We're bidding on a framework contract for a group of water utilities. Their test shops check and refit household meters, up to 3 kg each, and they want robots to load the benches. I need an electric two-jaw parallel gripper with its controller inside. With what the cell builders will take, plan on 1,500 a year. The tender scores price and ten years of spares, so aim for €450 in parts and assembly and at most €30,000 in tooling.

What it has to do: 140 N at each jaw with fingers 45 mm long, 80 mm of total stroke (40 a side), and a full stroke in under a second. Each jaw must also take 300 N along the finger's length, measured at the jaw's face, because meters get pushed into clamps. It must not drop a meter when the power fails. The benches splash, so IP54. Supply is 24 V DC, 40 W at most. Keep it within 125 x 70 x 95 mm and 1.25 kg, without fingers and loose cable. There's one cable; it has to leave in any of four directions, and their own fitters must be able to change it.

Their mounting plates exist already: four M4 threads on 88 x 55 mm, with two 3 mm pins diagonally on 70 x 46. Some cells bolt it on by a long side instead, with two M5 screws 55 mm apart and two 3 mm pins 70 mm apart. The fingers take four M4 screws in a row, 14 mm apart, with 6 mm centring sleeves. We're a normal automation-components maker: assembly and electronics test, lathes and machining centres in house, and outside suppliers for castings, mouldings, sheet metal, extrusions, gears, rubber, heat treatment, plating, printed parts and circuit boards.

# The design

**What the jaws must carry**

I start with the meter. Two fingers at 140 N with a friction coefficient of 0.2 hold 2 x 0.2 x 140 = 56 N. A 3 kg meter weighs 29 N, so it slips once the robot accelerates it upward at about 9 m/s². Even at rest the factor is only 1.9, where friction grips are usually given at least 2. So the fingers must carry the meter by its shape, on a ledge under its body, and push it into a clamp by a shoulder above it, as friction passes on only those 56 N. That may take a pair for each meter type. The force target is then reasonable, and I have no reason to exceed it.

The harder case is one finger touching the work while the other is still free. A drive that links both jaws then puts its whole force, 280 N, on one finger. I size the gears, bearings and guides for that.

**Eighty millimetres of stroke in a short body**

Two jaws in line on one rail need room for both jaws and the stroke. A jaw that holds four screws 14 mm apart is about 50 mm long, so that makes 2 x 50 + 80 = 180 mm, against a limit of 125. If the jaws run side by side in separate lanes, the length is 50 + 40 + 2 x 0.5 mm of overrun = 91 mm. I take the lanes, 18 mm either side of the middle. The price is that fingers must crank inward to meet on the centre line.

One pinion between two racks moves both jaws equally and in opposite directions. A left-and-right-hand screw would do it too. If it is to hold by itself, though, it must be less than half efficient. The jaws take 2 x 140 N x 0.06 m/s = 16.8 W at full speed, so such a screw would want over 33 W at the motor, most of the 40 W supply. The racks keep the efficiency, and a separate brake does the holding.

Each jaw rides on two short size 7 ball blocks, 25.5 mm apart. With one finger pushing 280 N at 45 mm, the lever down to the middle of the rack is 51.5 mm. That is 14.4 N m, or 565 N on each block. Half of the 300 N push brings it to 715 N. The rack lies 12 mm beside the rail, which adds 280 x 12 / 25.5 = 132 N sideways. The teeth's 102 N thrust acts outside the blocks' middles at the ends of travel, and adds 102 x 32.75 / 25.5 = 131 N on the nearer one. Even added straight, that is about 980 N before any roll moment, against a static rating of about 1.2 kN for this size. A single block would have to take the moment within its own length, so I keep two.

**Torque from a flat drive**

A pinion of 20 teeth, module 0.6, has a 6 mm pitch radius. It needs 2 x 140 N x 6 mm = 1.68 N m. No direct motor gives that in this width. A frameless 34 x 13 mm motor gives 0.05 N m, so with 78% estimated gear efficiency I need at least 43 to 1. One planetary stage with a 12-tooth sun would need a ring of about 500 teeth. Two stages of 7 to 1 give 49 and share one 72-tooth ring and six identical planets, which helps both price and spares.

The result is 0.05 x 49 x 0.78 / 0.006 / 2 = 159 N at each jaw, which the controller limits to 140. At 4,800 rpm the jaws move at 61.5 mm/s.

Motor, reducer and pinion stand on one upright axis. The output shaft runs in a needle bearing directly under the pinion and a 6800 ball bearing below it. With both fingers loaded the racks' side forces cancel. With one finger, the tooth force is 280 / cos 20° = 298 N. It overhangs the needles by about 9.8 mm, and the bearings are 6.7 mm apart, so the needles see about 730 N (rated 2,600 static) and the balls about 435 N (rated 840).

The brake is spring-applied, 0.1 N m, on the rear of the rotor shaft, where it needs only to beat the motor's 0.05. It bites within an estimated 20 ms. Meanwhile 940 µF on the board keeps the motor gripping: 4.7 W for 30 ms is 0.14 J, and at 21.6 V the store holds 0.22 J. Below the brake, a magnet on the shaft's end faces an angle sensor.

**Keeping splashes out with open lanes**

Bellows over 40 mm of travel would cost length, so the lanes stay open and the sealed boundary lies beneath them. The needle bearing has a lip seal. Each housing joint has a 1 mm nitrile gasket in a 0.8 mm groove, so the housings still meet metal to metal. Screws that reach the inside get sealing washers. The rails are stainless and rely on the blocks' wipers.

**Housings for 1,500 a year**

Die casting would spend much of the tooling money, and every bearing and rail seat would still need machining. I mill the guide housing from 6061 billet, with both rail seats cut in one set-up.

The lower housing is 50 mm deep with 1 mm inside corners. Milled from solid, those would need a 2 mm cutter reaching over 12 diameters even when cut from both ends. As a 6063 extrusion they cost nothing, so the section stays constant, ribs for the tie screws included, and only holes are added. The base is milled plate. The base, the lower housing and the guide housing are anodised.

The jaws are 42CrMo4 with the rack cut into the jaw itself and induction hardened. A separate rack would need its own screws and alignment. Pinion, planets and suns are case-hardened 16MnCr5; the ring gear and output shaft are 42CrMo4.

The base's M4 screws go in from above, so all four upright corners of the body are notched 7.5 mm to let a key down.

**One cable, four directions**

The controller board surrounds the 37 mm motor with a 38.5 mm hole. An aluminium post takes the power stage's heat to the guide housing. No wire moves with the jaws.

The cable enters a 27 mm square box whose four screws sit on a square, so it can be turned in quarter turns. Behind it an 18 mm port lets a finger reach the plug. The cores are 70 mm long and lie in a loop, so the box can be held aside. A fitter changes the lead with four M2 screws and one plug.

**Building it**

The output shaft and its bearings go into the guide housing, then the pinion and ring gear, rails, blocks and jaws. The pinion still turns freely at that point, so the stroke can be tried by hand. End plates and top strip follow. The planets go in from below, then the motor, built and closed separately with brake and encoder. Next come the board and its leads, the lower housing, the cable box and the base. Four M4 x 60 screws pull the stack together. Bearings, rails, pins and screws are catalogue sizes, for the ten years of spares.

**Check against the brief**

- Force, 140 N a jaw: met by calculation at 159 N; the gear efficiency is to be tested.
- Stroke, 80 mm: met, with 0.5 mm to the end plates. Time: 40 / 60 = 0.67 s plus short ramps; met.
- Payload, 3 kg: met only with fingers that carry the meter by shape; a friction of 0.2 alone leaves too little margin.
- 300 N along the finger: not met with cranked fingers. Straight above the rail it isn't shown either: if the same finger also pushes 280 N, the factor is only about 1.2 before any roll moment, and the teeth's thrust, 8.2 mm above the balls, adds 102 N x 8.2 mm = 0.84 N m of roll. The grip's tilting moment pulls on jaw screws that engage only 2 mm of thread, so a pull test is due. The same load on the centre line, 18 mm off the rail, adds 5.4 N m of roll, and cranked fingers would need a lower published figure. As fingers must crank to meet, larger guides have to be worked out for that load and the thrust's roll together, probably size 9; they cost length and mass, and stand 2 mm higher. With the cable down, a strain relief of 15 mm would leave only 1.2 mm for that, so it is 14 mm long and leaves 2.2 mm.
- Holding without power: brake torque is twice the motor's rating; the grip that remains is to be tested.
- IP54: to be tested. The jaws and pinion are blackened steel outside the seals and would rust if dry, so they leave the works oiled, and the manual has the shops oil them again after each cleaning.
- Supply: 16.8 / 0.78 = 21.5 W at the motor, plus 3 W for the brake and about 5 W of losses, is some 30 W against 40. The board's planned peak, 1.6 A x 24 V = 38.4 W, comes much closer, so both are to be measured, and the controller's current limit set to keep the peak below 40 W.
- Size: 111 x 62 x 86 mm; met with the size 7 guides. With the cable pointing down, the strain relief reaches 6.8 mm below the base, making 92.8 mm, still inside 95. Larger guides need the length and width checked again too.
- Mass: my budget is 1.0 kg and the piece-by-piece estimate nearer 1.1; met against 1.25 as drawn. Larger guides take part of the 0.15 kg left, so it must be added up again with them.
- Mounting and finger patterns: met, with 88 x 55 and 70 x 46 mm in the base, 55 and 70 mm in each long side, and four M4 at 14 mm with 6 mm sleeve seats in each jaw. The jaws must stand at mid-stroke while the base screws go in, because a jaw at either end of its travel covers part of a notch.
- Cable: a fitter can change it. Four directions: not met yet. The box turns to all four, but a cable that points toward the mounting plate, below or at the side, needs a plate that ends short of it. Their plates exist already, so I ask the buyer: does any reach past the gripper's cable end, and may it be notched there? If not, the cable outlet must change before release. Pointing up, the relief would hide a status lamp in the middle, so the lamp sits 10 mm to one side, toward the rear jaw. It is in view when one faces the cable's end, but from the front jaw's side the relief still hides it.
- Cost: not costed, so neither limit is shown to be kept. Before release, parts and assembly have to be priced against €450, and the tooling, such as the extrusion die and the strain relief's mould, against €30,000. The extruded housing, one-piece jaws, shared ring, identical planets and absence of casting tools serve it.
- Ten years of spares: still to be agreed with the suppliers of the motor and brake.

One more weak spot: tooth clearances leave 0.06 mm of play at each rack, plus the reducer's share. Exact positions should be approached from one side.

The model below still has the size 7 guides and the present cable outlet, and shows no fingers. I won't release it until the guides are settled, the buyer has answered about the plates and the cell builders have the rule for the finger shape.

design.py (build123d, millimetres) builds the pieces and their assembly, and ends with product, the parts list, where each made piece names the folder of its shop programs. Its other words: bodies: what moves as one, the first standing still; joins: how the copies of a body hold; joints: a tree, each at 0 in the pose drawn; flexible: thin and springy; stops: copies that meet at the end of a range; couples: gears, screws, belts and cables; cables: drawn only; order: each copy with the way it comes from, and how far; show: about six seconds of the product at work; stands: false if it is held, hung or bolted down; mounted: what a wall, door or bench holds; planet: wheels on a carrier; in_place: wound, tied or threaded where it sits; carries: the load of its use; yearly: how many are made in a year; spec: the ratings, loads, sizes and flows of such a product; drives: what moves each axis; tools: tool points with their payload. Part 1 of 2:

FILE: design.py
"""Electric parallel gripper, 80 mm stroke, 140 N a jaw, with brake and built-in controller.

A frameless motor turns two planetary stages under the guide housing. Their output carries a pinion
between the racks of the two jaws, which run in opposite ways on ball rails.
"""

from math import acos, cos, degrees, hypot, pi, radians, sin, tan

from build123d import *


# ---- Body
LENGTH, WIDTH = 95, 62
NOTCH, NOTCH_R = 7.5, 3  # the upright corners leave room for the mounting screws
NOTCH_X, NOTCH_Y = LENGTH / 2 - NOTCH, WIDTH / 2 - NOTCH
EDGE = 0.5
LEAD = 0.3  # lead-in of small bores and shaft ends
FIT = 0.03  # clearance of pilots, taken off the inner piece
GLUE = 0.05  # play of a bonded seat
K5, N7 = 0.005, 0.01  # a shaft over its ball bearing's bore; a seat under the bearing's outside
R6 = 0.02  # an aluminium seat under a drawn cup's outside
PRESS, PRESS_HOUSING, SLIP = 0.02, 0.03, 0.05  # reamers under an m6 pin's pressed end, in the drive and in the housings; and over its free end

# ---- Holes: pitch, tap drill and clearance drill by thread size
PITCH = {2: 0.4, 2.5: 0.45, 3: 0.5, 4: 0.7, 5: 0.8}
TAP_DRILL = {2: 1.6, 2.5: 2.05, 3: 2.5, 4: 3.3, 5: 4.2}
CLEAR = {2: 2.4, 2.5: 2.9, 3: 3.4, 4: 4.5}
POINT = 140  # carbide drills
RUN_OUT = 2  # pitches of drilled hole under a thread
REAM_STOCK, REAM_END = 0.2, 0.6  # the drill before a reamer: so much smaller, and deeper
SUNK_HEAD = 2.24  # ISO 10642: head over thread size

# ---- Base plate
BASE_T, BASE_CORNER = 6, 2
MOUNT_X, MOUNT_Y = 44, 27.5  # bottom mounting face: four M4 screws on 88 x 55
LOCATE_X, LOCATE_Y, LOCATE_DEPTH = 35, 23, 4  # and two blind 3 H7 locating holes, diagonally on 70 x 46
SPOT_D, SPOT_DEPTH = 7.5, 0.2
SUMP_L, SUMP_W, SUMP_R, SUMP_DEPTH = 76, 37, 6, 4.5  # room for the encoder board
TIE_X, TIE_Y, TIE_L = 21.5, 23.5, 60  # four M4 screws draw base and housings together
TIE_BORE_D, TIE_BORE_DEPTH, TIE_THREAD_DEPTH = 7.5, 4.7, 9.3
DOWEL_X, DOWEL_Y, DOWEL_D, DOWEL_L = 15, 24, 3, 6  # two at each housing joint
DOWEL_DEPTH = 3.2
DOWEL_TIGHT, DOWEL_SLIP = DOWEL_D - PRESS_HOUSING, DOWEL_D + SLIP

# ---- Seals
GASKET_T, GASKET_SEAT, GASKET_PLAY = 1, 0.8, 0.1  # the flat gaskets are squeezed by a fifth, and bulge inward
JOINT_GASKET_W, BOX_GASKET_W, BOX_GASKET_R = 2, 3, 8.5  # at each housing joint, and under the cable box
GROOVE_W, GROOVE_LAND = 3, 0.9  # the housings meet metal to metal outside the groove
GROOVE_TIP, GROOVE_HOLLOW = 2.4, 3  # bends of the groove's middle line
WASHER_T, WASHER_BEAD = 0.5, 0.06  # sealing washers under the screws that reach inside

# ---- Lower housing
LOWER_H = 50
SIDE_WALL, END_WALL = 2.5, 5
BOX_WALL, BOX_WALL_W = 6.5, 28  # behind the cable box the wall is thicker
BOSS_FROM, BOSS_TO, BOSS_Y = 12.5, 25.5, 19.5  # ribs for the tie screws and dowels
PORT_W, PORT_R = 18, 4  # behind the cable box a finger reaches the supply plug
LAMP_Y, LAMP_Z, LAMP_HEAD_D, LAMP_PROUD = 10, 37.5, 6, 0.4  # to one side, as the strain relief hides the middle when the cable points up
LAMP_D, LAMP_L, LAMP_SEAT = 4, 14, 1.1
SEAM_Z = BASE_T + LOWER_H

# ---- Guide housing; heights from its underside
PLATE_T = 2
GUIDE_L = LENGTH - 2 * PLATE_T
RAIL_SEAT, FLOOR, LEDGE, WALL_TOP, SPINE_TOP = 12, 13, 19.7, 22, 27.5
LANE_Y, LANE_WALL, WALL_EDGE = 18, 2.5, 0.8
LEDGE_W, SPINE_W, PINION_ROOM = 16.5, 10, 14.4
SIDE_Z, SIDE_THREAD_X, SIDE_DOWEL_X = 6, 27.5, 35  # side mounting faces: two M5 on 55, two 3 H7 on 70
SIDE_THREAD_DEPTH, SIDE_DOWEL_DEPTH = 8, 4
END_HOLES = [(-19.2, 9), (0, 9), (19.2, 9), (0, 21)]  # across, up
END_THREAD_DEPTH = 4.7
STRIP_L, STRIP_W, STRIP_T, STRIP_SCREW_X = GUIDE_L - 0.2, 15, 1.5, 37
STRIP_HOLE_D, STRIP_THREAD_DEPTH = 4.6, 7.4
CAP_D, CAP_T = 6, 1
CAP_PEG_D, CAP_PEG = 1.4, 1  # centres the cap in its screw's socket
RING_RECESS = 2.5
RING_BORE_D, RING_SCREW_SEAT = 5, 14  # counterbores of the ring gear's screws, which break through the spine
# One finger alone on the work puts 298 N on the pinion: 730 N on the needles (C0 2600 N) and 430 N on the balls (C0 840 N)
NEEDLE_BORE, NEEDLE_OD, NEEDLE_W = 8, 12, 10  # needle bearing HK0810-RS, right under the pinion, its lip seal outward
NEEDLE_SEAL_W, NEEDLE_CUP = 2, 0.5
NEEDLE_SEAT, NEEDLE_SEAT_D = LEDGE - NEEDLE_W, NEEDLE_OD - R6
OUT_BORE, OUT_OD, OUT_W = 10, 19, 5  # ball bearing 6800
OUT_SEAT, OUT_SHOULDER_D = 4.5, 16.5
OUT_SEAT_D, OUT_JOURNAL_D, OUT_TOP = OUT_OD - N7, OUT_BORE + K5, OUT_SEAT + OUT_W
CLIP_D, CLIP_T, CLIP_W, CLIP_GROOVE = 20, 1, 2.7, 1.1  # retaining ring JV 19
POCKET_X, POCKET_L, POCKET_W, POCKET_R, POCKET_DEPTH = 32, 12, 26, 3.5, 10

# ---- Guides: size 7 miniature ball rails, two short blocks on each
RAIL_L, RAIL_W, RAIL_H, RAIL_PITCH, RAIL_HOLES = 90, 7, 4.8, 15, 6
RAIL_BORE_D, RAIL_BORE_DEPTH, RAIL_THREAD_DEPTH = 4.2, 2.3, 4.2
RAIL_GROOVE_W = 7.05
RACE_Z, RACE_R = 3.3, 0.6
BLOCK_L, BLOCK_W, BLOCK_UNDER, BLOCK_TOP = 22.5, 17, 1.5, 8
BLOCK_HOLE_X, BLOCK_HOLE_Y, BLOCK_THREAD = 4, 6, 2.5
BLOCK_X = 12.75
BLOCK_BODY, BLOCK_STEP = 14.3, 0.15  # the ball returns at both ends stand back from the steel body

# ---- Jaws
STROKE, OVERRUN = 40, 0.5  # each jaw; the end plates stop it just past the controller's limits
JAW_L, JAW_W, JAW_H, JAW_R, JAW_EDGE = 50, 17, 10, 1, 0.3
JAW_X, JAW_Z = STROKE / 2, SEAM_Z + RAIL_SEAT + BLOCK_TOP
JAW_BORE_D, JAW_BORE_DEPTH = 4, 6
JAW_FILLET = 0.5  # between pad and rack, against cracks in the quench
FINGER_PITCH, SLEEVE_D, SLEEVE_DEPTH = 14, 6, 2.5  # finger face: four M4 in seats for 6 mm centring sleeves
RACK_H = 7
DATUM_L, DATUM_W, DATUM_H = 40, 1, 1.2  # a shoulder on the blocks' ground flanks sets the rack's mesh and takes its thrust

# ---- Rack and pinion
PRESSURE_ANGLE, BACKLASH = 20, 0.03
RACK_MODULE, PINION_TEETH = 0.6, 20
PINION_R = RACK_MODULE * PINION_TEETH / 2
RACK_PITCH, RACK_LINE = pi * RACK_MODULE, LANE_Y - PINION_R
RACK_TIP = RACK_LINE + RACK_MODULE
RACK_GAPS = [-JAW_X + k * RACK_PITCH for k in range(-2, 24)]
PINION_Z, PINION_H = JAW_Z, RACK_H
PINION_BORE, PINION_FLAT, PINION_RECESS_D, PINION_SEAT = 6, 2.5, 7.6, 4.5
SQUARE = (0, 90, 180, 270)  # four flats drive the pinion
PINION_WASHER_T = 1

# ---- Reducer: two equal planetary stages in one ring
MODULE, SUN_TEETH, PLANET_TEETH, RING_TEETH, SHIFT = 0.5, 12, 30, 72, 0.4
STAGE = 1 + RING_TEETH / SUN_TEETH
ORBIT = MODULE * (SUN_TEETH + PLANET_TEETH) / 2
SUN_TOPPING = 0.1  # modules off the suns' tips, which leaves them a land of 0.23
SUN_D = MODULE * (SUN_TEETH + 2 + 2 * SHIFT - 2 * SUN_TOPPING)
PLANET_D = MODULE * (PLANET_TEETH + 2 - 2 * SHIFT)
PLANET_W, PLANET_BORE, PLAY = 4, 5, 0.2
AIR = 0.5  # between faces that pass each other at the end of a long stack
PLANET_ANGLES = (0, 120, 240)
PIN_D, OUTPUT_PIN_L, MIDDLE_PIN_L = 3, 8, 6  # the planets' pins are pressed through onto an anvil, flush with their carriers' backs
PIN_TIGHT = PIN_D - PRESS
RING_D, RING_BORE, RING_H = 47, 35, 16
RING_Z = SEAM_Z + RING_RECESS - RING_H
BOLT_R, RING_THREAD_DEPTH = 21, 5.8
RING_SCREW_ANGLES, MOTOR_SCREW_ANGLES = (10, 170, 190, 350), (45, 135, 225, 315)
CLOCK_D, CLOCK_ANGLE, RING_DOWEL_L, MOTOR_DOWEL_L = 2.5, 90, 6, 10  # two dowels let ring gear, adapter and motor go on one way only
CLOCK_TIGHT, CLOCK_SLIP = CLOCK_D - PRESS, CLOCK_D + SLIP
CARRIER_D, CARRIER_T, FLANGE_T = 27, 2.5, 4
OUTPUT_Z = RING_Z + RING_H - AIR - FLANGE_T
OUTPUT_HUB_D = 12
OUTPUT_HUB = SEAM_Z + OUT_SEAT - OUTPUT_Z
OUTPUT_JOURNAL = OUTPUT_HUB + OUT_W - LEAD
OUTPUT_RACE = PINION_Z - OUTPUT_Z
OUTPUT_H = OUTPUT_RACE + PINION_SEAT - LEAD
OUTPUT_THREAD_DEPTH = 5.6
BUSH_BORE, BUSH_OD, BUSH_L = 3, 5, 4  # sintered bush ISO 2795, in each planet and under the output shaft
BUSH_TIGHT = 0.02  # its outside is r7; the mandrel that presses it in leaves the bore a running fit
UPPER_PLANET_Z = OUTPUT_Z - PLAY - PLANET_W
CARRIER_Z = UPPER_PLANET_Z - PLAY - CARRIER_T
LOWER_PLANET_Z = CARRIER_Z - PLAY - PLANET_W
STUB_D, STUB_FLAT, STUB_TIGHT = 5, 2.1, 0.04
SUN_TOP = CARRIER_T + PLAY + PLANET_W + PLAY / 2
SUN_H = SUN_TOP + 3.5
THRUST_BORE, THRUST_OD, THRUST_T, THRUST_SUNK = 15, 28, 1, 0.7  # thrust washer AS 1528

# ---- Motor, brake and encoder
SHAFT_D, SMALL_OD, SMALL_W = 5, 13, 4  # bearing 695
JOURNAL_D = SHAFT_D + K5
SMALL_SEAT_D = SMALL_OD + 0.02  # both bearings slide in, and are bonded under the wave washer's preload
ADAPTER_D, ADAPTER_T, ADAPTER_LIP, SPIGOT, ADAPTER_HOLE = 49, 4, 1.5, 1.5, 11
ADAPTER_Z = RING_Z - ADAPTER_T
ADAPTER_SCREW_ANGLES = (0, 180)  # two screws shut the motor, and hold that preload while the bond sets
STATOR_D, STATOR_BORE, STATOR_L, STATOR_SEAT = 34, 23, 13, 4
ROTOR_D, ROTOR_L, ROTOR_HUB_D = 22, 10, 7.4
MOTOR_D, MOTOR_H, MOTOR_FLANGE_T, MOTOR_FLOOR = 37, 19, 3, 3.5
MOTOR_BOSS_D, MOTOR_BOSS, MOTOR_HOLE, WAVE_GAP = 16, 2, 10.5, 0.5
MOTOR_Z = ADAPTER_Z - MOTOR_H
FRONT_BEARING_Z = ADAPTER_Z - SPIGOT
REAR_BEARING_Z = MOTOR_Z + MOTOR_FLOOR - SMALL_W
ROTOR_HUB_L = FRONT_BEARING_Z - MOTOR_Z - MOTOR_FLOOR
WINDOW_X, WINDOW_L, WINDOW_W, WINDOW_R = 13.2, 9.5, 5.5, 1.5  # the motor's plug passes the floor here, before the brake is on
LEAD_R, LUG_PLAY = 14.5, 0.1  # the leads leave the stator by a potted lug, which keys it in that window
BRAKE_D, BRAKE_H, BRAKE_BOLT_R, BRAKE_ANGLES = 26, 9, 11, (30, 150, 270)
BRAKE_Z, DISC_UP, BRAKE_LEAD_UP = MOTOR_Z - BRAKE_H, 1.6, 6.5
SHAFT_Z, SHAFT_FLAT, SHAFT_FLAT_L = 9.6, 2, 7  # the brake's disc slides on the flat, and stays clear of the magnet holder when braked
CENTRE_DEPTH, CENTRE_ANGLE = 1.5, 60
SHAFT_PLAIN = FRONT_BEARING_Z + SMALL_W - SHAFT_Z
SHAFT_L = CARRIER_Z - AIR - SHAFT_Z
MAGNET_D, MAGNET_T, HOLDER_D, HOLDER_H = 6, 2.5, 8, 4.5
SPACER_R, SPACER_L, SPACER_ANGLES = 15, 15, (0, 120, 240)
ENCODER_D, ENCODER_T, ENCODER_HOLE_D = 36, 1, 2.2
ENCODER_Z = MOTOR_Z - SPACER_L - ENCODER_T

# ---- Controller
BOARD_T, BOARD_BORE, BOARD_HOLE_D, BOARD_GAP = 1.6, 38.5, 2.7, 1
STANDOFF_X, STANDOFF_Y, STANDOFF_L, STANDOFF_THREAD_DEPTH = 32.5, 23.5, 28, 5.8
BOARD_Z = SEAM_Z - STANDOFF_L - BOARD_T  # its sockets face the base
POST_D, POST_SPIGOT_D, POST_SPIGOT = 10, 5, 4
PAD_T, PAD_SQUEEZED = 2, 1.5
POST_L = STANDOFF_L + POCKET_DEPTH - PAD_SQUEEZED
# Sockets: length, width, height, how far the plug stands out, places of the contacts
SUPPLY_SOCKET = (10, 8, 9, 3, [(x, y) for x in (-3, -1, 1, 3) for y in (-1, 1)])  # JST PUD, 8 ways
MOTOR_SOCKET = (7.9, 4.5, 6, 2, [(-2, 0), (0, 0), (2, 0)])  # JST PH, 3 ways
BRAKE_SOCKET = (5.9, 4.5, 6, 2, [(-1, 0), (1, 0)])  # JST PH, 2 ways
SIGNAL_SOCKET = (9.5, 4.2, 4, 3, [(1.25 * k, 0) for k in range(-2, 3)])  # JST GH, 5 ways
SOCKET_WALL, SOCKET_FLOOR, PLUG_GRIP = 0.5, 1, 0.06
SUPPLY_AT, MOTOR_AT, BRAKE_AT, SIGNAL_AT = (31.5, 0), (-23.5, 0), (0, -23.5), (0, 23.5)
LED_REACH, LED_GAP = 6.6, 0.8  # the LED lies on bent legs, on the light pipe's axis
LED_X = LENGTH / 2 - LAMP_L - LED_GAP - LED_REACH
ENCODER_AT = (0, 6.5)
PEG_D, PEG_X, PEG_Y = 1.65, SUPPLY_AT[0] + 6.55, 3.9  # the supply socket's two pegs
PEG_HOLES = [(PEG_X, -PEG_Y), (PEG_X, PEG_Y)]

# ---- Cable box, strain relief and cable
BOX_W, BOX_H, BOX_R, BOX_Z, BOX_EDGE = 27, 15, 1.5, 20.7, 0.3
BOX_SCREW, BOX_RECESS, BOX_RECESS_DEPTH = 11.5, 9.4, 3
BOX_THREAD_DEPTH = 4.7  # the screws' holes are blind, as they lie outside the gasket
ROOM_W, ROOM_R, ROOM_DEPTH = 19, 4.5, 13
CABLE_OUT, CABLE_D, CABLE_UP = 6.7, 7, 45
RELIEF_FOOT_D, RELIEF_TIP_D, RELIEF_H = 12.8, 10.4, 14
SLOTS, SLOT_PITCH, SLOT_W, RIB_W = 5, 2.5, 1, 2
# The neck's slot is open toward the housing, so the lead is laid in with its plug on, and trapped there
NECK_D, NECK_L, COLLAR_D, COLLAR_L = 9, (BOX_W - ROOM_W) / 2, 11.4, 2
NECK_TIGHT = 0.4  # the neck seals in its slot, and its flat side on the gasket
LOOP_X, LOOP_Z, LOOP_R, LOOP_STEP = 57.5, 19.5, 6, 2  # the cores' service loop, and its advance in a quarter turn
RELIEF_X, RELIEF_Z = LENGTH / 2 + CABLE_OUT, BOX_Z + BOX_W / 2

UP = (Align.CENTER, Align.CENTER, Align.MIN)
DOWN = (Align.CENTER, Align.CENTER, Align.MAX)


# ---- Patterns and outlines. A corner is (x, y, radius); a turned corner is (diameter, z, chamfer).
def four(x, y):
    return [(x, y), (-x, y), (-x, -y), (x, -y)]


def polar(r, angles):
    return [(r * cos(radians(a)), r * sin(radians(a))) for a in angles]


def all_round(quarter):
    """A whole outline, anticlockwise, from the corners of its first quarter."""
    half = quarter + [(-x, y, r) for x, y, r in reversed(quarter)]
    return half + [(-x, -y, r) for x, y, r in half]


def both_sides(corners):
    """Corners of the +x end of an outline, from those on one side of its middle."""
    return [(x, -y, r) for x, y, r in reversed(corners)] + corners


def seal_line(out):
    """The middle line of the housing gaskets' groove, moved so far outward."""
    by = GROOVE_LAND + GROOVE_W / 2 - out
    tip, hollow = GROOVE_TIP + out, GROOVE_HOLLOW - out
    return all_round([(GUIDE_L / 2 - by, NOTCH_Y - by, tip), (NOTCH_X - by, NOTCH_Y - by, hollow), (NOTCH_X - by, WIDTH / 2 - by, tip)])


def square(width, r):
    return all_round([(width / 2, width / 2, r)])


def with_flats(d, flat, angles=(0,)):
    """Points round a bore with evenly spaced flats that face those ways."""
    half, count = degrees(acos(2 * flat / d)), 60 // len(angles)
    return polar(d / 2, [a + half + (360 / len(angles) - 2 * half) * k / count for a in angles for k in range(count + 1)])


def reamer_drill(d):
    """The drill that goes before a reamer."""
    return round(2 * d) / 2 - REAM_STOCK


def chamfered(corners):
    """The points (diameter, z) of a turned section with its chamfers."""
    points = []
    for before, (d, z, size), after in zip(corners[-1:] + corners, corners, corners[1:] + corners):
        for other in (before, after) if size else ():
            run = hypot((other[0] - d) / 2, other[1] - z)
            points.append((d + (other[0] - d) * size / run, z + (other[1] - z) * size / run))
        points += [] if size else [(d, z)]
    return points


def tooth(module, teeth, shift, thin, root, tip):
    """One flank of an involute tooth from root to tip, as (radius, degrees from the tooth's middle)."""
    pitch_r, angle = module * teeth / 2, radians(PRESSURE_ANGLE)
    base = pitch_r * cos(angle)
    half = (module * (pi / 2 + 2 * shift * tan(angle)) - thin) / (2 * pitch_r) + tan(angle) - angle
    low = max(base, root)
    flank = [(r, degrees(half - tan(acos(base / r)) + acos(base / r))) for r in (low, low + 0.4 * (tip - low), tip)]
    return [(root, flank[0][1])] * (root < base) + flank


def spur(module, teeth, shift=0):
    r = module * (teeth / 2 + shift)
    return tooth(module, teeth, shift, BACKLASH, r - 1.25 * module, r + module)


TIE_HOLES = four(TIE_X, TIE_Y)
UPPER_DOWELS, LOWER_DOWELS = four(DOWEL_X, DOWEL_Y)[::2], four(DOWEL_X, DOWEL_Y)[1::2]
MOUNT_HOLES, LOCATE_HOLES = four(MOUNT_X, MOUNT_Y), four(LOCATE_X, LOCATE_Y)[::2]
STANDOFF_HOLES = four(STANDOFF_X, STANDOFF_Y)
RAIL_XS = [RAIL_PITCH * (k - (RAIL_HOLES - 1) / 2) for k in range(RAIL_HOLES)]
RAIL_SCREWS = [(x, y) for y in (-LANE_Y, LANE_Y) for x in RAIL_XS]
STRIP_HOLES = [(-STRIP_SCREW_X, 0), (STRIP_SCREW_X, 0)]
BLOCK_HOLES = four(BLOCK_HOLE_X, BLOCK_HOLE_Y)
JAW_SCREWS = [(x + centre, y) for centre in (-BLOCK_X, BLOCK_X) for x, y in BLOCK_HOLES]
FINGER_HOLES = [(FINGER_PITCH * (k - 1.5), 0) for k in range(4)]
RING_SCREWS, MOTOR_SCREWS = polar(BOLT_R, RING_SCREW_ANGLES), polar(BOLT_R, MOTOR_SCREW_ANGLES)
ADAPTER_SCREWS, CLOCK_HOLES = polar(BOLT_R, ADAPTER_SCREW_ANGLES), polar(BOLT_R, [CLOCK_ANGLE])
BRAKE_SCREWS, SPACER_HOLES = polar(BRAKE_BOLT_R, BRAKE_ANGLES), polar(SPACER_R, SPACER_ANGLES)
PIN_HOLES = polar(ORBIT, PLANET_ANGLES)
BOX_HOLES = four(BOX_SCREW, BOX_SCREW)

BASE_OUTLINE = all_round([(LENGTH / 2, WIDTH / 2 - BASE_CORNER, 0), (LENGTH / 2 - BASE_CORNER, WIDTH / 2, 0)])
SUMP_OUTLINE = all_round([(SUMP_L / 2, SUMP_W / 2, SUMP_R)])
GROOVE_LINE, GROOVE_OUTER, GROOVE_INNER = seal_line(0), seal_line(GROOVE_W / 2), seal_line(-GROOVE_W / 2)
JOINT_GASKET_OUTER, JOINT_GASKET_INNER = (seal_line(GROOVE_W / 2 - GASKET_PLAY - by) for by in (0, JOINT_GASKET_W))
PORT_OUTLINE = square(PORT_W, PORT_R)
LOWER_OUTLINE = all_round([
    (LENGTH / 2, NOTCH_Y - EDGE, 0), (LENGTH / 2 - EDGE, NOTCH_Y, 0), (NOTCH_X, NOTCH_Y, NOTCH_R),
    (NOTCH_X, WIDTH / 2 - EDGE, 0), (NOTCH_X - EDGE, WIDTH / 2, 0)])
INNER_X, INNER_Y, BOX_WALL_X = LENGTH / 2 - END_WALL, WIDTH / 2 - SIDE_WALL, LENGTH / 2 - BOX_WALL
CORNER_X, CORNER_Y = NOTCH_X - SIDE_WALL, NOTCH_Y - SIDE_WALL
LOWER_BORE = all_round([
    (INNER_X, CORNER_Y, 1), (CORNER_X, CORNER_Y, 3), (CORNER_X, INNER_Y, 2),
    (BOSS_TO, INNER_Y, 1), (BOSS_TO, BOSS_Y, 4), (BOSS_FROM, BOSS_Y, 5), (BOSS_FROM, INNER_Y, 1),
]) + both_sides([(BOX_WALL_X, BOX_WALL_W / 2, 1), (INNER_X, BOX_WALL_W / 2 + BOX_WALL - END_WALL, 1)])
GUIDE_OUTLINE = all_round([
    (GUIDE_L / 2, NOTCH_Y, 0), (NOTCH_X, NOTCH_Y, NOTCH_R), (NOTCH_X, WIDTH / 2 - WALL_EDGE, 0), (NOTCH_X - WALL_EDGE, WIDTH / 2, 0)])
PLATE_H = SPINE_TOP + STRIP_T
PLATE_OUTLINE = [
    (-NOTCH_Y, 0, 0), (NOTCH_Y, 0, 0), (NOTCH_Y, WALL_TOP, 0), (STRIP_W / 2, WALL_TOP, 0),
    (STRIP_W / 2, PLATE_H, 0), (-STRIP_W / 2, PLATE_H, 0), (-STRIP_W / 2, WALL_TOP, 0), (-NOTCH_Y, WALL_TOP, 0)]
JAW_PAD = all_round([(JAW_L / 2, JAW_W / 2, JAW_R)])
JAW_FOOT = [(-JAW_L / 2, -JAW_W / 2, JAW_R), (JAW_L / 2, -JAW_W / 2, JAW_R), (JAW_L / 2, RACK_TIP, 0), (-JAW_L / 2, RACK_TIP, 0)]
JAW_DATUM = [(x, y + (BLOCK_W + DATUM_W) / 2, 0) for x, y in four(DATUM_L / 2, DATUM_W / 2)]
WINDOW_OUTLINE = [(x - WINDOW_X, y, WINDOW_R) for x, y in four(WINDOW_W / 2, WINDOW_L / 2)]
BOX_OUTLINE, BOX_ROOM = square(BOX_W, BOX_R), square(ROOM_W, ROOM_R)
BOX_FACE = all_round([(BOX_W / 2, BOX_RECESS, 1), (BOX_RECESS, BOX_RECESS, BOX_SCREW - BOX_RECESS), (BOX_RECESS, BOX_W / 2, 1)])
BOX_GASKET = square(ROOM_W + 2 * BOX_GASKET_W, BOX_GASKET_R)
BOX_GROOVE = square(ROOM_W + 2 * (BOX_GASKET_W + GASKET_PLAY), BOX_GASKET_R + GASKET_PLAY)
BOARD_X, BOARD_STEP_X, BOARD_STEP_Y = INNER_X - BOARD_GAP, BOX_WALL_X - BOARD_GAP / 2, BOX_WALL_W / 2 + BOARD_GAP
BOARD_OUTLINE = all_round([
    (BOARD_X, CORNER_Y - BOARD_GAP, 1), (CORNER_X - BOARD_GAP, CORNER_Y - BOARD_GAP, 3), (CORNER_X - BOARD_GAP, INNER_Y - BOARD_GAP, 1),
    (BOSS_TO + BOARD_GAP, INNER_Y - BOARD_GAP, 1), (BOSS_TO + BOARD_GAP, BOSS_Y - BOARD_GAP, 5),
    (BOSS_FROM - BOARD_GAP, BOSS_Y - BOARD_GAP, 6), (BOSS_FROM - BOARD_GAP, INNER_Y - BOARD_GAP, 1),
]) + both_sides([(BOARD_STEP_X, BOARD_STEP_Y, 1), (BOARD_X, BOARD_STEP_Y + BOARD_X - BOARD_STEP_X, 1)])
RING_SPACE = tooth(MODULE, RING_TEETH, -SHIFT, -BACKLASH, RING_BORE / 2, MODULE * (RING_TEETH / 2 + 1.25 - SHIFT))

PINION_D = 2 * (PINION_R + RACK_MODULE)
PINION_SECTION = [
    (2 * PINION_FLAT, 0, 0.7), (PINION_D, 0, LEAD), (PINION_D, PINION_H, LEAD),
    (PINION_RECESS_D, PINION_H, LEAD), (PINION_RECESS_D, PINION_SEAT, 0), (2 * PINION_FLAT, PINION_SEAT, 0)]
OUTPUT_SECTION = [
    (0, 0, 0), (CARRIER_D, 0, LEAD), (CARRIER_D, FLANGE_T, LEAD), (OUTPUT_HUB_D, FLANGE_T, 0), (OUTPUT_HUB_D, OUTPUT_HUB, 0),
    (OUT_JOURNAL_D, OUTPUT_HUB, 0), (OUT_JOURNAL_D, OUTPUT_JOURNAL, LEAD), (NEEDLE_BORE, OUTPUT_JOURNAL, 0), (NEEDLE_BORE, OUTPUT_RACE, LEAD),
    (PINION_BORE - GLUE, OUTPUT_RACE, 0), (PINION_BORE - GLUE, OUTPUT_H, LEAD), (0, OUTPUT_H, 0)]
RING_SECTION = [(RING_BORE, 0, EDGE), (RING_D - FIT, 0, EDGE), (RING_D - FIT, RING_H, EDGE), (RING_BORE, RING_H, EDGE)]
PLANET_SECTION = [(PLANET_BORE, 0, LEAD), (PLANET_D, 0, LEAD), (PLANET_D, PLANET_W, LEAD), (PLANET_BORE, PLANET_W, LEAD)]
CARRIER_SECTION = [(2 * STUB_FLAT, 0, 0), (CARRIER_D, 0, LEAD), (CARRIER_D, CARRIER_T, LEAD), (2 * STUB_FLAT, CARRIER_T, 0.7)]
SUN_SECTION = [
    (0, 0, 0), (STUB_D + STUB_TIGHT, 0, LEAD), (STUB_D + STUB_TIGHT, CARRIER_T, 0), (SUN_D, CARRIER_T, 0), (SUN_D, SUN_TOP, LEAD),
    (BUSH_BORE, SUN_TOP, 0), (BUSH_BORE, SUN_H, LEAD), (0, SUN_H, 0)]
SHAFT_SECTION = [(0, 0, 0), (JOURNAL_D, 0, LEAD), (JOURNAL_D, SHAFT_PLAIN, 0), (SUN_D, SHAFT_PLAIN, 0), (SUN_D, SHAFT_L, LEAD), (0, SHAFT_L, 0)]
THRUST_SEAT = ADAPTER_T - THRUST_SUNK
ADAPTER_SECTION = [
    (SMALL_SEAT_D, -SPIGOT, LEAD), (STATOR_D - FIT, -SPIGOT, LEAD), (STATOR_D - FIT, 0, 0), (ADAPTER_D, 0, LEAD),
    (ADAPTER_D, ADAPTER_T + ADAPTER_LIP, LEAD), (RING_D, ADAPTER_T + ADAPTER_LIP, LEAD), (RING_D, ADAPTER_T, 0),
    (THRUST_OD + PLAY, ADAPTER_T, 0), (THRUST_OD + PLAY, THRUST_SEAT, 0), (ADAPTER_HOLE, THRUST_SEAT, 0),
    (ADAPTER_HOLE, SMALL_W - SPIGOT, 0), (SMALL_SEAT_D, SMALL_W - SPIGOT, 0)]
WAVE_SEAT = MOTOR_FLOOR - SMALL_W - WAVE_GAP
MOTOR_SECTION = [
    (MOTOR_HOLE, -MOTOR_BOSS, 0), (MOTOR_BOSS_D - FIT, -MOTOR_BOSS, LEAD), (MOTOR_BOSS_D - FIT, 0, 0), (MOTOR_D, 0, LEAD),
    (MOTOR_D, MOTOR_H - MOTOR_FLANGE_T, 0), (RING_D, MOTOR_H - MOTOR_FLANGE_T, LEAD), (RING_D, MOTOR_H, LEAD), (STATOR_D, MOTOR_H, EDGE),
    (STATOR_D, STATOR_SEAT, 0), (STATOR_D - 1, STATOR_SEAT, 0), (STATOR_D - 1, MOTOR_FLOOR, 0), (SMALL_SEAT_D, MOTOR_FLOOR, LEAD),
    (SMALL_SEAT_D, WAVE_SEAT, 0), (MOTOR_HOLE, WAVE_SEAT, 0)]
HOLDER_SECTION = [
    (MAGNET_D + GLUE, 0, LEAD), (HOLDER_D, 0, LEAD), (HOLDER_D, HOLDER_H, LEAD), (SHAFT_D + GLUE, HOLDER_H, LEAD),
    (SHAFT_D + GLUE, MAGNET_T, 0), (MAGNET_D + GLUE, MAGNET_T, 0)]
POST_SECTION = [
    (0, 0, 0), (POST_D, 0, LEAD), (POST_D, POST_L, LEAD), (POST_SPIGOT_D - GLUE, POST_L, 0),
    (POST_SPIGOT_D - GLUE, POST_L + POST_SPIGOT, EDGE), (0, POST_L + POST_SPIGOT, 0)]
RELIEF_SECTION = [
    (CABLE_D, -NECK_L - COLLAR_L, 0), (COLLAR_D, -NECK_L - COLLAR_L, EDGE), (COLLAR_D, -NECK_L, 0), (NECK_D + NECK_TIGHT, -NECK_L, 0),
    (NECK_D + NECK_TIGHT, 0, 0), (RELIEF_FOOT_D, 0, 0), (RELIEF_TIP_D, RELIEF_H, LEAD), (CABLE_D, RELIEF_H, 0)]
LAMP_SECTION = [
    (0, -LAMP_L, 0), (LAMP_D - 2 * GLUE, -LAMP_L, 0.1), (LAMP_D - 2 * GLUE, -LAMP_SEAT, 0), (LAMP_HEAD_D, -LAMP_SEAT, 0), (LAMP_HEAD_D, LAMP_PROUD, 0.2), (0, LAMP_PROUD, 0)]
CAP_SECTION = [(0, -CAP_PEG, 0), (CAP_PEG_D, -CAP_PEG, 0.2), (CAP_PEG_D, 0, 0), (CAP_D, 0, 0), (CAP_D, CAP_T, 0.1), (0, CAP_T, 0)]


# ---- Sketches and features that several pieces share
def outline(corners, z=0):
    with BuildSketch(Plane.XY.offset(z)) as sketch:
        Polygon(*[c[:2] for c in corners], align=None)
        for radius in sorted({c[2] for c in corners} - {0}):
            spots = [Vector(x, y) for x, y, r in corners if r == radius]
            fillet([v for v in sketch.vertices() if any((Vector(v) - s).length < 1e-4 for s in spots)], radius)
    return sketch.sketch


def section(corners):
    with BuildSketch(Plane.XZ) as sketch:
        Polygon(*[(d / 2, z) for d, z in chamfered(corners)], align=None)
    return sketch.sketch


def toothed(flank, teeth, turn=0):
    """A gear's outline, with a tooth on +x unless it is turned."""
    rise, fall = ([polar(r, [way * a])[0] for r, a in flank] for way in (-1, 1))
    with BuildLine() as one:
        for side in (rise, fall):
            ThreePointArc(side[-3:])
            if len(side) > 3:
                Line(side[:2])
        ThreePointArc(rise[-1], (flank[-1][0], 0), fall[-1])
        ThreePointArc(fall[0], *polar(flank[0][0], [180 / teeth, 360 / teeth - flank[0][1]]))
    with BuildSketch() as sketch:
        add(Face(Wire([edge.rotate(Axis.Z, turn + 360 * k / teeth) for k in range(teeth) for edge in one.edges()])))
    return sketch.sketch


def flatted(d, flat, angles=(0,)):
    with BuildSketch() as sketch:
        Circle(d / 2)
        with Locations(*[Location((x, y), a) for (x, y), a in zip(polar(flat, angles), angles)]):
            Rectangle(d, d, align=(Align.MIN, Align.CENTER), mode=Mode.SUBTRACT)
    return sketch.sketch


def on(z, points, way=1):
    """Places for holes that go down from the height z, or up from it."""
    return Locations(*[Plane((x, y, z), z_dir=(0, 0, way)) for x, y in points])


def bore(d, depth, lead=0):
    Cylinder(d / 2, depth, align=DOWN, mode=Mode.SUBTRACT)
    if lead:
        Cone(d / 2, d / 2 + lead, lead, align=DOWN, mode=Mode.SUBTRACT)


def point_length(d, angle=POINT):
    return d / 2 / tan(radians(angle / 2))


def drilled(d, depth):
    bore(d, depth)
    with Locations((0, 0, -depth)):
        Cone(0, d / 2, point_length(d), align=DOWN, mode=Mode.SUBTRACT)


def tapped(size, depth, lead=0):
    drilled(TAP_DRILL[size], depth + RUN_OUT * PITCH[size])
    bore(size, depth, lead)


def reamed(d, depth, lead=LEAD):
    drilled(reamer_drill(d), depth + REAM_END)
    bore(d, depth, lead)


# ---- Housings
def make_base_plate():
    with BuildPart() as plate:
        extrude(outline(BASE_OUTLINE), BASE_T)
        extrude(outline(SUMP_OUTLINE, BASE_T), -SUMP_DEPTH, mode=Mode.SUBTRACT)
        extrude(outline(GROOVE_OUTER, BASE_T) - outline(GROOVE_INNER, BASE_T), -GASKET_SEAT, mode=Mode.SUBTRACT)
        with on(BASE_T, MOUNT_HOLES):
            bore(SPOT_D, SPOT_DEPTH)
        with on(BASE_T, MOUNT_HOLES + TIE_HOLES):
            bore(CLEAR[4], BASE_T)
        with on(0, TIE_HOLES, -1):
            bore(TIE_BORE_D, TIE_BORE_DEPTH)
        with on(BASE_T, LOWER_DOWELS):
            reamed(DOWEL_TIGHT, DOWEL_DEPTH)
        with on(0, LOCATE_HOLES, -1):
            reamed(DOWEL_D, LOCATE_DEPTH)
    return plate.part


def make_lower_housing():
    with BuildPart() as housing:
        extrude(outline(LOWER_OUTLINE) - outline(LOWER_BORE), LOWER_H)
        with on(LOWER_H, TIE_HOLES):
            bore(CLEAR[4], LOWER_H)
        for joint in ((LOWER_H, UPPER_DOWELS, 1), (0, LOWER_DOWELS, -1)):
            with on(*joint):
                reamed(DOWEL_SLIP, DOWEL_DEPTH)
        wall = Plane((LENGTH / 2, 0, BOX_Z - BASE_T), x_dir=(0, 1, 0), z_dir=(1, 0, 0))
        extrude(wall * outline(PORT_OUTLINE), -BOX_WALL, mode=Mode.SUBTRACT)
        chamfer(housing.faces().sort_by(Axis.X)[-1].inner_wires()[0].edges(), EDGE)
        with Locations(wall):
            with Locations(*BOX_HOLES):
                tapped(2, BOX_THREAD_DEPTH)
            with Locations((LAMP_Y, LAMP_Z - BOX_Z)):
                bore(LAMP_HEAD_D + 2 * GLUE, LAMP_SEAT)
            with Locations((LAMP_Y, LAMP_Z - BOX_Z, -LAMP_SEAT)):
                bore(LAMP_D, BOX_WALL, LEAD)
    return housing.part


def make_guide_housing():
    with BuildPart() as housing:
        extrude(outline(GUIDE_OUTLINE), WALL_TOP)
        # Lanes, ledge and spine
        with Locations((0, 0, FLOOR)):
            Box(GUIDE_L, WIDTH - 2 * LANE_WALL, WALL_TOP, align=UP, mode=Mode.SUBTRACT)
            Box(GUIDE_L, LEDGE_W, LEDGE - FLOOR, align=UP)
        with Locations((0, 0, LEDGE)):
            Box(GUIDE_L, SPINE_W, SPINE_TOP - LEDGE, align=UP)
            Box(PINION_ROOM, SPINE_W, SPINE_TOP - LEDGE, align=UP, mode=Mode.SUBTRACT)
        with on(FLOOR, [(0, -LANE_Y), (0, LANE_Y)]):
            Box(GUIDE_L, RAIL_GROOVE_W, FLOOR - RAIL_SEAT, align=DOWN, mode=Mode.SUBTRACT)
        with Locations(*[Location((x, 0, WALL_TOP), (0, 45, 0)) for x in (-NOTCH_X, NOTCH_X)]):
            with Locations((0, -WIDTH / 2, 0), (0, WIDTH / 2, 0)):
                Box(hypot(WALL_EDGE, WALL_EDGE), 2 * LANE_WALL, hypot(WALL_EDGE, WALL_EDGE), mode=Mode.SUBTRACT)
        # Seats of the ring gear, the ball bearing, its snap ring and the needle bearing
        with on(0, [(0, 0)], -1):
            bore(RING_D, RING_RECESS, EDGE)
            bore(OUT_SHOULDER_D, NEEDLE_SEAT)
        with on(RING_RECESS, [(0, 0)], -1):
            bore(OUT_SEAT_D, OUT_TOP - RING_RECESS, LEAD)
        with on(RING_RECESS, CLOCK_HOLES, -1):
            reamed(CLOCK_SLIP, DOWEL_DEPTH)
        with on(OUT_SEAT, [(0, 0)]):
            bore(CLIP_D, CLIP_GROOVE)
        with on(LEDGE, [(0, 0)]):
            bore(NEEDLE_SEAT_D, NEEDLE_W, LEAD)
        # Underside
        extrude(outline(GROOVE_OUTER) - outline(GROOVE_INNER), GASKET_SEAT, mode=Mode.SUBTRACT)
        with BuildSketch():
            with Locations((-POCKET_X, 0), (POCKET_X, 0)):
                RectangleRounded(POCKET_L, POCKET_W, POCKET_R)
        extrude(amount=POCKET_DEPTH, mode=Mode.SUBTRACT)
        with on(POCKET_DEPTH, [(-POCKET_X, 0)], -1):
            reamed(POST_SPIGOT_D, POST_SPIGOT + EDGE)
        with on(0, TIE_HOLES, -1):
            tapped(4, TIE_THREAD_DEPTH)
        with on(0, STANDOFF_HOLES, -1):
            tapped(2.5, STANDOFF_THREAD_DEPTH)
        with on(0, UPPER_DOWELS, -1):
            reamed(DOWEL_TIGHT, DOWEL_DEPTH)
        # Holes from above
        with on(SPINE_TOP, RING_SCREWS):
            bore(RING_BORE_D, SPINE_TOP - RING_SCREW_SEAT)
            bore(CLEAR[2.5], SPINE_TOP)
        with on(RAIL_SEAT, RAIL_SCREWS):
            tapped(2, RAIL_THREAD_DEPTH)
        with on(SPINE_TOP, STRIP_HOLES):
            tapped(3, STRIP_THREAD_DEPTH, EDGE)
        # Holes in the long faces and the ends
        for way in (-1, 1):
            with Locations(Plane((0, way * WIDTH / 2, SIDE_Z), x_dir=(1, 0, 0), z_dir=(0, way, 0))):
                with Locations((-SIDE_THREAD_X, 0), (SIDE_THREAD_X, 0)):
                    tapped(5, SIDE_THREAD_DEPTH, LEAD)
                with Locations((-SIDE_DOWEL_X, 0), (SIDE_DOWEL_X, 0)):
                    reamed(DOWEL_D, SIDE_DOWEL_DEPTH, 0)
            with Locations(Plane((way * GUIDE_L / 2, 0, 0), x_dir=(0, way, 0), z_dir=(way, 0, 0))):
                with Locations(*END_HOLES):
                    tapped(2.5, END_THREAD_DEPTH)
    return housing.part


def make_housing_gasket():
    """Cut to its groove's shape from sheet with an adhesive back, and stuck into the groove."""
    with BuildPart() as gasket:
        extrude(outline(JOINT_GASKET_OUTER) - outline(JOINT_GASKET_INNER), GASKET_T)
    return gasket.part


def make_end_plate():
    with BuildPart() as plate:
        extrude(outline(PLATE_OUTLINE), PLATE_T)
        upright = plate.faces().sort_by(Axis.Z)[-1].edges().filter_by(Axis.Y).sort_by(Axis.X)
        chamfer([upright[0], upright[-1]], EDGE)
        with on(PLATE_T, END_HOLES):
            bore(CLEAR[2.5], PLATE_T, (2.5 * SUNK_HEAD - CLEAR[2.5]) / 2)
    return plate.part


def make_top_strip():
    with BuildPart() as strip:
        Box(STRIP_L, STRIP_W, STRIP_T, align=UP)
        with on(STRIP_T, STRIP_HOLES):
            bore(STRIP_HOLE_D, STRIP_T, (3 * SUNK_HEAD - STRIP_HOLE_D) / 2)
    return strip.part


def make_screw_cap():
    with BuildPart() as cap:
        revolve(section(CAP_SECTION))
    return cap.part


# ---- Jaws and drive
def make_jaw():
    slope, root = tan(radians(PRESSURE_ANGLE)), 1.25 * RACK_MODULE
    half = RACK_PITCH / 4 + BACKLASH / 2
    with BuildPart() as jaw:
        extrude(outline(JAW_PAD), JAW_H)
        chamfer(jaw.faces().sort_by(Axis.Z)[-1].edges(), JAW_EDGE)
        extrude(outline(JAW_FOOT), RACK_H)
        extrude(outline(JAW_DATUM), -DATUM_H)
        with BuildSketch(Plane.YZ):
            with Locations((JAW_W / 2, RACK_H)):
                Rectangle(JAW_FILLET, JAW_FILLET, align=(Align.MIN, Align.MIN))
            with Locations((JAW_W / 2 + JAW_FILLET, RACK_H + JAW_FILLET)):
                Circle(JAW_FILLET, mode=Mode.SUBTRACT)
        extrude(amount=JAW_L / 2 - JAW_R, both=True)
        with BuildSketch():
            with Locations(*[(x, RACK_LINE) for x in RACK_GAPS]):
                Polygon((-half + root * slope, -root), (half - root * slope, -root), (half + root * slope, root), (-half - root * slope, root), align=None)
        extrude(amount=RACK_H, mode=Mode.SUBTRACT)
        with on(JAW_H, JAW_SCREWS):
            bore(JAW_BORE_D, JAW_BORE_DEPTH)
            bore(CLEAR[2], JAW_H)
        with on(JAW_H, FINGER_HOLES):
            bore(SLEEVE_D, SLEEVE_DEPTH, LEAD)
            bore(4, JAW_H)
    return jaw.part


def make_pinion():
    with BuildPart() as pinion:
        revolve(section(PINION_SECTION))
        extrude(toothed(spur(RACK_MODULE, PINION_TEETH), PINION_TEETH), PINION_H, mode=Mode.INTERSECT)
        extrude(flatted(PINION_BORE, PINION_FLAT, SQUARE), PINION_SEAT, mode=Mode.SUBTRACT)
    return pinion.part


def make_output_shaft():
    """The second stage's carrier and the pinion's shaft in one. The needles run on its hardened middle."""
    with BuildPart() as shaft:
        revolve(section(OUTPUT_SECTION))
        with Locations((0, 0, OUTPUT_RACE)), PolarLocations(PINION_FLAT - GLUE / 2, len(SQUARE)):
            Box(PINION_BORE, PINION_BORE, PINION_SEAT, align=(Align.MIN, Align.CENTER, Align.MIN), mode=Mode.SUBTRACT)
        with on(OUTPUT_H, [(0, 0)]):
            tapped(3, OUTPUT_THREAD_DEPTH)
        with on(0, [(0, 0)], -1):
            reamed(BUSH_OD, BUSH_L + PLAY)
        with on(0, PIN_HOLES, -1):
            bore(PIN_TIGHT, FLANGE_T, LEAD)
    return shaft.part


def make_ring_gear():
    with BuildPart() as ring:
        revolve(section(RING_SECTION))
        extrude(toothed(RING_SPACE, RING_TEETH, turn=180 / RING_TEETH), RING_H, mode=Mode.SUBTRACT)
        with on(RING_H, RING_SCREWS):
            tapped(2.5, RING_THREAD_DEPTH)
        with on(0, MOTOR_SCREWS, -1):
            tapped(2.5, RING_THREAD_DEPTH)
        with on(RING_H, CLOCK_HOLES):
            reamed(CLOCK_TIGHT, RING_DOWEL_L / 2)
        with on(0, CLOCK_HOLES, -1):
            reamed(CLOCK_SLIP, DOWEL_DEPTH)
    return ring.part


def make_planet():
    with BuildPart() as planet:
        revolve(section(PLANET_SECTION))
        extrude(toothed(spur(MODULE, PLANET_TEETH, -SHIFT), PLANET_TEETH), PLANET_W, mode=Mode.INTERSECT)
    return planet.part


def make_middle_carrier():
    with BuildPart() as carrier:
        revolve(section(CARRIER_SECTION))
        extrude(flatted(STUB_D, STUB_FLAT), CARRIER_T, mode=Mode.SUBTRACT)
        with on(0, PIN_HOLES, -1):
            bore(PIN_TIGHT, CARRIER_T, LEAD)
    return carrier.part


def make_middle_sun():
    with BuildPart() as sun:
        revolve(section(SUN_SECTION))
        extrude(toothed(spur(MODULE, SUN_TEETH, SHIFT), SUN_TEETH), SUN_H, mode=Mode.INTERSECT)
        with Locations((STUB_FLAT, 0, 0)):
            Box(STUB_D, STUB_D, CARRIER_T, align=(Align.MIN, Align.CENTER, Align.MIN), mode=Mode.SUBTRACT)
    return sun.part


def make_rotor_shaft():
    """The first stage's sun is cut on its end; the flat drives the brake's disc."""
    with BuildPart() as shaft:
        revolve(section(SHAFT_SECTION))
        extrude(toothed(spur(MODULE, SUN_TEETH, SHIFT), SUN_TEETH), SHAFT_L, mode=Mode.INTERSECT)
        with Locations((SHAFT_FLAT, 0, 0)):
            Box(SHAFT_D, SHAFT_D, SHAFT_FLAT_L, align=(Align.MIN, Align.CENTER, Align.MIN), mode=Mode.SUBTRACT)
        Cone(CENTRE_DEPTH * tan(radians(CENTRE_ANGLE / 2)), 0, CENTRE_DEPTH, align=UP, mode=Mode.SUBTRACT)
    return shaft.part


def make_motor_adapter():
    with BuildPart() as adapter:
        revolve(section(ADAPTER_SECTION))
        with on(ADAPTER_T, MOTOR_SCREWS):
            bore(CLEAR[2.5], ADAPTER_T)
        with on(0, ADAPTER_SCREWS, -1):
            bore(2, ADAPTER_T)
        with on(0, CLOCK_HOLES, -1):
            bore(CLOCK_SLIP, ADAPTER_T, LEAD)
    return adapter.part


def make_motor_housing():
    with BuildPart() as housing:
        revolve(section(MOTOR_SECTION))
        with on(MOTOR_H, MOTOR_SCREWS):
            bore(CLEAR[2.5], MOTOR_FLANGE_T)
        with on(MOTOR_H, ADAPTER_SCREWS):
            bore(CLEAR[2], MOTOR_FLANGE_T)
        with on(MOTOR_H, CLOCK_HOLES):
            bore(CLOCK_TIGHT, MOTOR_FLANGE_T, LEAD)
        with on(MOTOR_FLOOR, BRAKE_SCREWS + SPACER_HOLES):
            bore(2, MOTOR_FLOOR)
        extrude(outline(WINDOW_OUTLINE), MOTOR_FLOOR, mode=Mode.SUBTRACT)
    return housing.part


def make_magnet_holder():
    with BuildPart() as holder:
        revolve(section(HOLDER_SECTION))
    return holder.part


# ---- Electrics
def make_heat_post():
    """Leads the heat of the motor's bridge from the board to the guide housing."""
    with BuildPart() as post:
        revolve(section(POST_SECTION))
    return post.part


def make_status_lamp():
    """A light pipe in front of the controller's LED: it needs no leads."""
    with BuildPart() as lamp:
        revolve(section(LAMP_SECTION))
    return lamp.part


def make_controller_board():
    with BuildPart() as board:
        extrude(outline(BOARD_OUTLINE), BOARD_T)
        with on(BOARD_T, [(0, 0)]):
            bore(BOARD_BORE, BOARD_T)
        with on(BOARD_T, STANDOFF_HOLES):
            bore(BOARD_HOLE_D, BOARD_T)
        with on(BOARD_T, PEG_HOLES):
            bore(PEG_D, BOARD_T)
    return board.part


def make_encoder_board():
    with BuildPart() as board:
        Cylinder(ENCODER_D / 2, ENCODER_T, align=UP)
        with on(ENCODER_T, SPACER_HOLES):
            bore(ENCODER_HOLE_D, ENCODER_T)
    return board.part


def make_cable_box():
    with BuildPart() as box:
        extrude(outline(BOX_OUTLINE), BOX_H - BOX_RECESS_DEPTH)
        extrude(outline(BOX_FACE), BOX_H)
        chamfer(box.faces().sort_by(Axis.Z)[-1].edges(), BOX_EDGE)
        extrude(outline(BOX_ROOM), ROOM_DEPTH, mode=Mode.SUBTRACT)
        extrude(outline(BOX_GROOVE), GASKET_SEAT, mode=Mode.SUBTRACT)
        with on(BOX_H, BOX_HOLES):
            bore(CLEAR[2], BOX_H)
        with Locations(Plane((0, BOX_W / 2, CABLE_OUT), z_dir=(0, 1, 0))):
            bore(NECK_D, BOX_W / 2)
        Box(NECK_D, BOX_W / 2, CABLE_OUT, align=(Align.CENTER, Align.MIN, Align.MIN), mode=Mode.SUBTRACT)
    return box.part

def make_box_gasket():
    with BuildPart() as gasket:
        extrude(outline(BOX_GASKET) - outline(BOX_ROOM), GASKET_T)
    return gasket.part


def make_strain_relief():
    """Moulded over the cable. The ribs that bridge its slots stand crosswise in turn."""
    with BuildPart() as relief:
        revolve(section(RELIEF_SECTION))
        with BuildSketch():
            Rectangle(CABLE_OUT - GASKET_SEAT, NECK_D + NECK_TIGHT, align=(Align.MAX, Align.CENTER))
            Circle(CABLE_D / 2, mode=Mode.SUBTRACT)
        extrude(amount=-NECK_L)
        for k in range(SLOTS):
            with BuildSketch(Plane.XY.offset((k + 1) * SLOT_PITCH - SLOT_W / 2)):
                Circle(RELIEF_FOOT_D)
                Rectangle(RIB_W, 3 * RELIEF_FOOT_D, rotation=90 * k, mode=Mode.SUBTRACT)
            extrude(amount=SLOT_W, mode=Mode.SUBTRACT)
    return relief.part


# ---- Bought parts, to their catalogue sizes
def hexagon(flats, z, depth, mode=Mode.SUBTRACT):
    with BuildSketch(Plane.XY.offset(z)) as sketch:
        RegularPolygon(flats / 2, 6, major_radius=False)
    extrude(sketch.sketch, depth, mode=mode)


def make_cap_screw(d, length):
    head, key = {2: (3.8, 1.5), 2.5: (4.5, 2), 4: (7, 3)}[d]
    with BuildPart() as screw:
        revolve(section([(0, -length, 0), (d, -length, 0.12 * d), (d, 0, 0), (head, 0, 0), (head, d, 0.09 * d), (0, d, 0)]))
        hexagon(key, d, -0.55 * d)
    return screw.part


def make_sunk_screw(d, length):
    head, key = SUNK_HEAD * d, {2.5: 1.5, 3: 2}[d]
    with BuildPart() as screw:
        revolve(section([(0, -length, 0), (d, -length, 0.1 * d), (d, (d - head) / 2, 0), (head, 0, 0), (0, 0, 0)]))
        hexagon(key, 0, -0.44 * d)
    return screw.part


def make_sealing_washer(inner, bead, outer):
    with BuildPart() as washer:
        revolve(section([
            (inner, -WASHER_BEAD, 0), (bead, -WASHER_BEAD, 0), (bead, 0, 0), (outer, 0, 0), (outer, WASHER_T, 0),
            (bead, WASHER_T, 0), (bead, WASHER_T + WASHER_BEAD, 0), (inner, WASHER_T + WASHER_BEAD, 0)]))
    return washer.part


def make_button_screw(d, length, key):
    head, height = 1.9 * d, 0.55 * d
    with BuildPart() as screw:
        revolve(section([
            (0, -length, 0), (d, -length, 0.12 * d), (d, 0, 0), (head, 0, 0), (head, 0.15 * height, 0),
            (0.9 * head, 0.4 * height, 0), (0.7 * head, 0.8 * height, 0), (0.44 * head, height, 0), (0, height, 0)]))
        hexagon(key, height, -0.6 * height)
    return screw.part


def make_pan_screw(d, length):
    head, height = 2 * d, 0.8 * d
    with BuildPart() as screw:
        revolve(section([
            (0, -length, 0), (d, -length, 0.12 * d), (d, 0, 0), (head, 0, 0), (head, 0.45 * height, 0), (0.6 * head, height, 0), (0, height, 0)]))
        with Locations(*[Location((0, 0, height), (0, 0, turn)) for turn in (0, 90)]):
            Box(d, d / 4, d / 2, align=DOWN, mode=Mode.SUBTRACT)
    return screw.part


def make_ring(inner, outer, height, edge=0):
    """Washers, bushes, inner bearing rings and the like."""
    with BuildPart() as ring:
        revolve(section([(inner, 0, edge), (outer, 0, edge), (outer, height, edge), (inner, height, edge)]))
    return ring.part


def make_pin(d, length, edge):
    with BuildPart() as pin:
        revolve(section([(0, 0, 0), (d, 0, edge), (d, length, edge), (0, length, 0)]))
    return pin.part


def make_outer_ring(inner, land, outer, width):
    """A ball bearing's outer ring with its two shields."""
    with BuildPart() as ring:
        revolve(section([
            (land, 0, 0), (outer, 0, 0.2), (outer, width, 0.2), (land, width, 0),
            (land, width - 0.3, 0), (inner, width - 0.3, 0), (inner, 0.3, 0), (land, 0.3, 0)]))
    return ring.part


def make_snap_ring():
    with BuildPart() as ring:
        revolve(section([(CLIP_D - 2 * CLIP_W, 0, 0), (CLIP_D, 0, 0), (CLIP_D, CLIP_T, 0), (CLIP_D - 2 * CLIP_W, CLIP_T, 0)]), revolution_arc=325)
        with on(CLIP_T, polar((CLIP_D - CLIP_W) / 2, (12, 313))):
            bore(1.3, CLIP_T)  # for the pliers
    return ring.part


def make_needle_bearing():
    """The drawn cup; its needles and cage are drawn as one ring with it."""
    top, rim = NEEDLE_W - NEEDLE_SEAL_W, NEEDLE_OD - 2 * NEEDLE_CUP
    with BuildPart() as bearing:
        revolve(section([
            (NEEDLE_BORE + FIT, 0, LEAD), (NEEDLE_OD, 0, LEAD), (NEEDLE_OD, NEEDLE_W, 0.2), (rim, NEEDLE_W, 0), (rim, top, 0), (NEEDLE_BORE + FIT, top, 0)]))
    return bearing.part


def make_needle_seal():
    lip, rim = NEEDLE_BORE - 0.3, NEEDLE_OD - 2 * NEEDLE_CUP + 0.15
    with BuildPart() as seal:
        revolve(section([
            (NEEDLE_BORE + 0.6, 0, 0), (rim, 0, LEAD), (rim, NEEDLE_SEAL_W, 0), (rim - 1, NEEDLE_SEAL_W, 0), (rim - 1, 0.7, 0),
            (NEEDLE_BORE + 1.4, 0.7, 0), (NEEDLE_BORE + 1, NEEDLE_SEAL_W - 0.4, 0), (lip, NEEDLE_SEAL_W - 0.4, 0), (lip, NEEDLE_SEAL_W - 1, 0)]))
    return seal.part


def make_rail():
    with BuildPart() as rail:
        with BuildSketch(Plane.YZ):
            Rectangle(RAIL_W, RAIL_H, align=(Align.CENTER, Align.MIN))
            with Locations((-RAIL_W / 2, RACE_Z), (RAIL_W / 2, RACE_Z)):
                Circle(RACE_R, mode=Mode.SUBTRACT)
        extrude(amount=RAIL_L / 2, both=True)
        with on(RAIL_H, [(x, 0) for x in RAIL_XS]):
            bore(RAIL_BORE_D, RAIL_BORE_DEPTH)
            bore(CLEAR[2], RAIL_H)
    return rail.part


def make_guide_block():
    with BuildPart() as block:
        with BuildSketch(Plane.YZ):
            with Locations((0, BLOCK_UNDER)):
                Rectangle(BLOCK_W, BLOCK_TOP - BLOCK_UNDER, align=(Align.CENTER, Align.MIN))
            Rectangle(RAIL_W + 2 * FIT, RAIL_H + FIT, align=(Align.CENTER, Align.MIN), mode=Mode.SUBTRACT)
            with Locations((-RAIL_W / 2, RACE_Z), (RAIL_W / 2, RACE_Z)):
                Circle(RACE_R - FIT)
        extrude(amount=BLOCK_L / 2, both=True)
        with BuildSketch(Plane.YZ.offset(BLOCK_BODY / 2), Plane.YZ.offset(-BLOCK_L / 2)):
            Rectangle(BLOCK_W, BLOCK_TOP, align=(Align.CENTER, Align.MIN))
            Rectangle(BLOCK_W - 2 * BLOCK_STEP, BLOCK_TOP - BLOCK_STEP, align=(Align.CENTER, Align.MIN), mode=Mode.SUBTRACT)
        extrude(amount=(BLOCK_L - BLOCK_BODY) / 2, mode=Mode.SUBTRACT)
        with on(BLOCK_TOP, BLOCK_HOLES):
            bore(2, BLOCK_THREAD)
        # Recesses of the screws that hold the ball returns and wipers
        with Locations(*[Plane((way * BLOCK_L / 2, y, 5.8), z_dir=(way, 0, 0)) for way in (-1, 1) for y in (-6, 6)]):
            bore(1.8, 0.4)
    return block.part
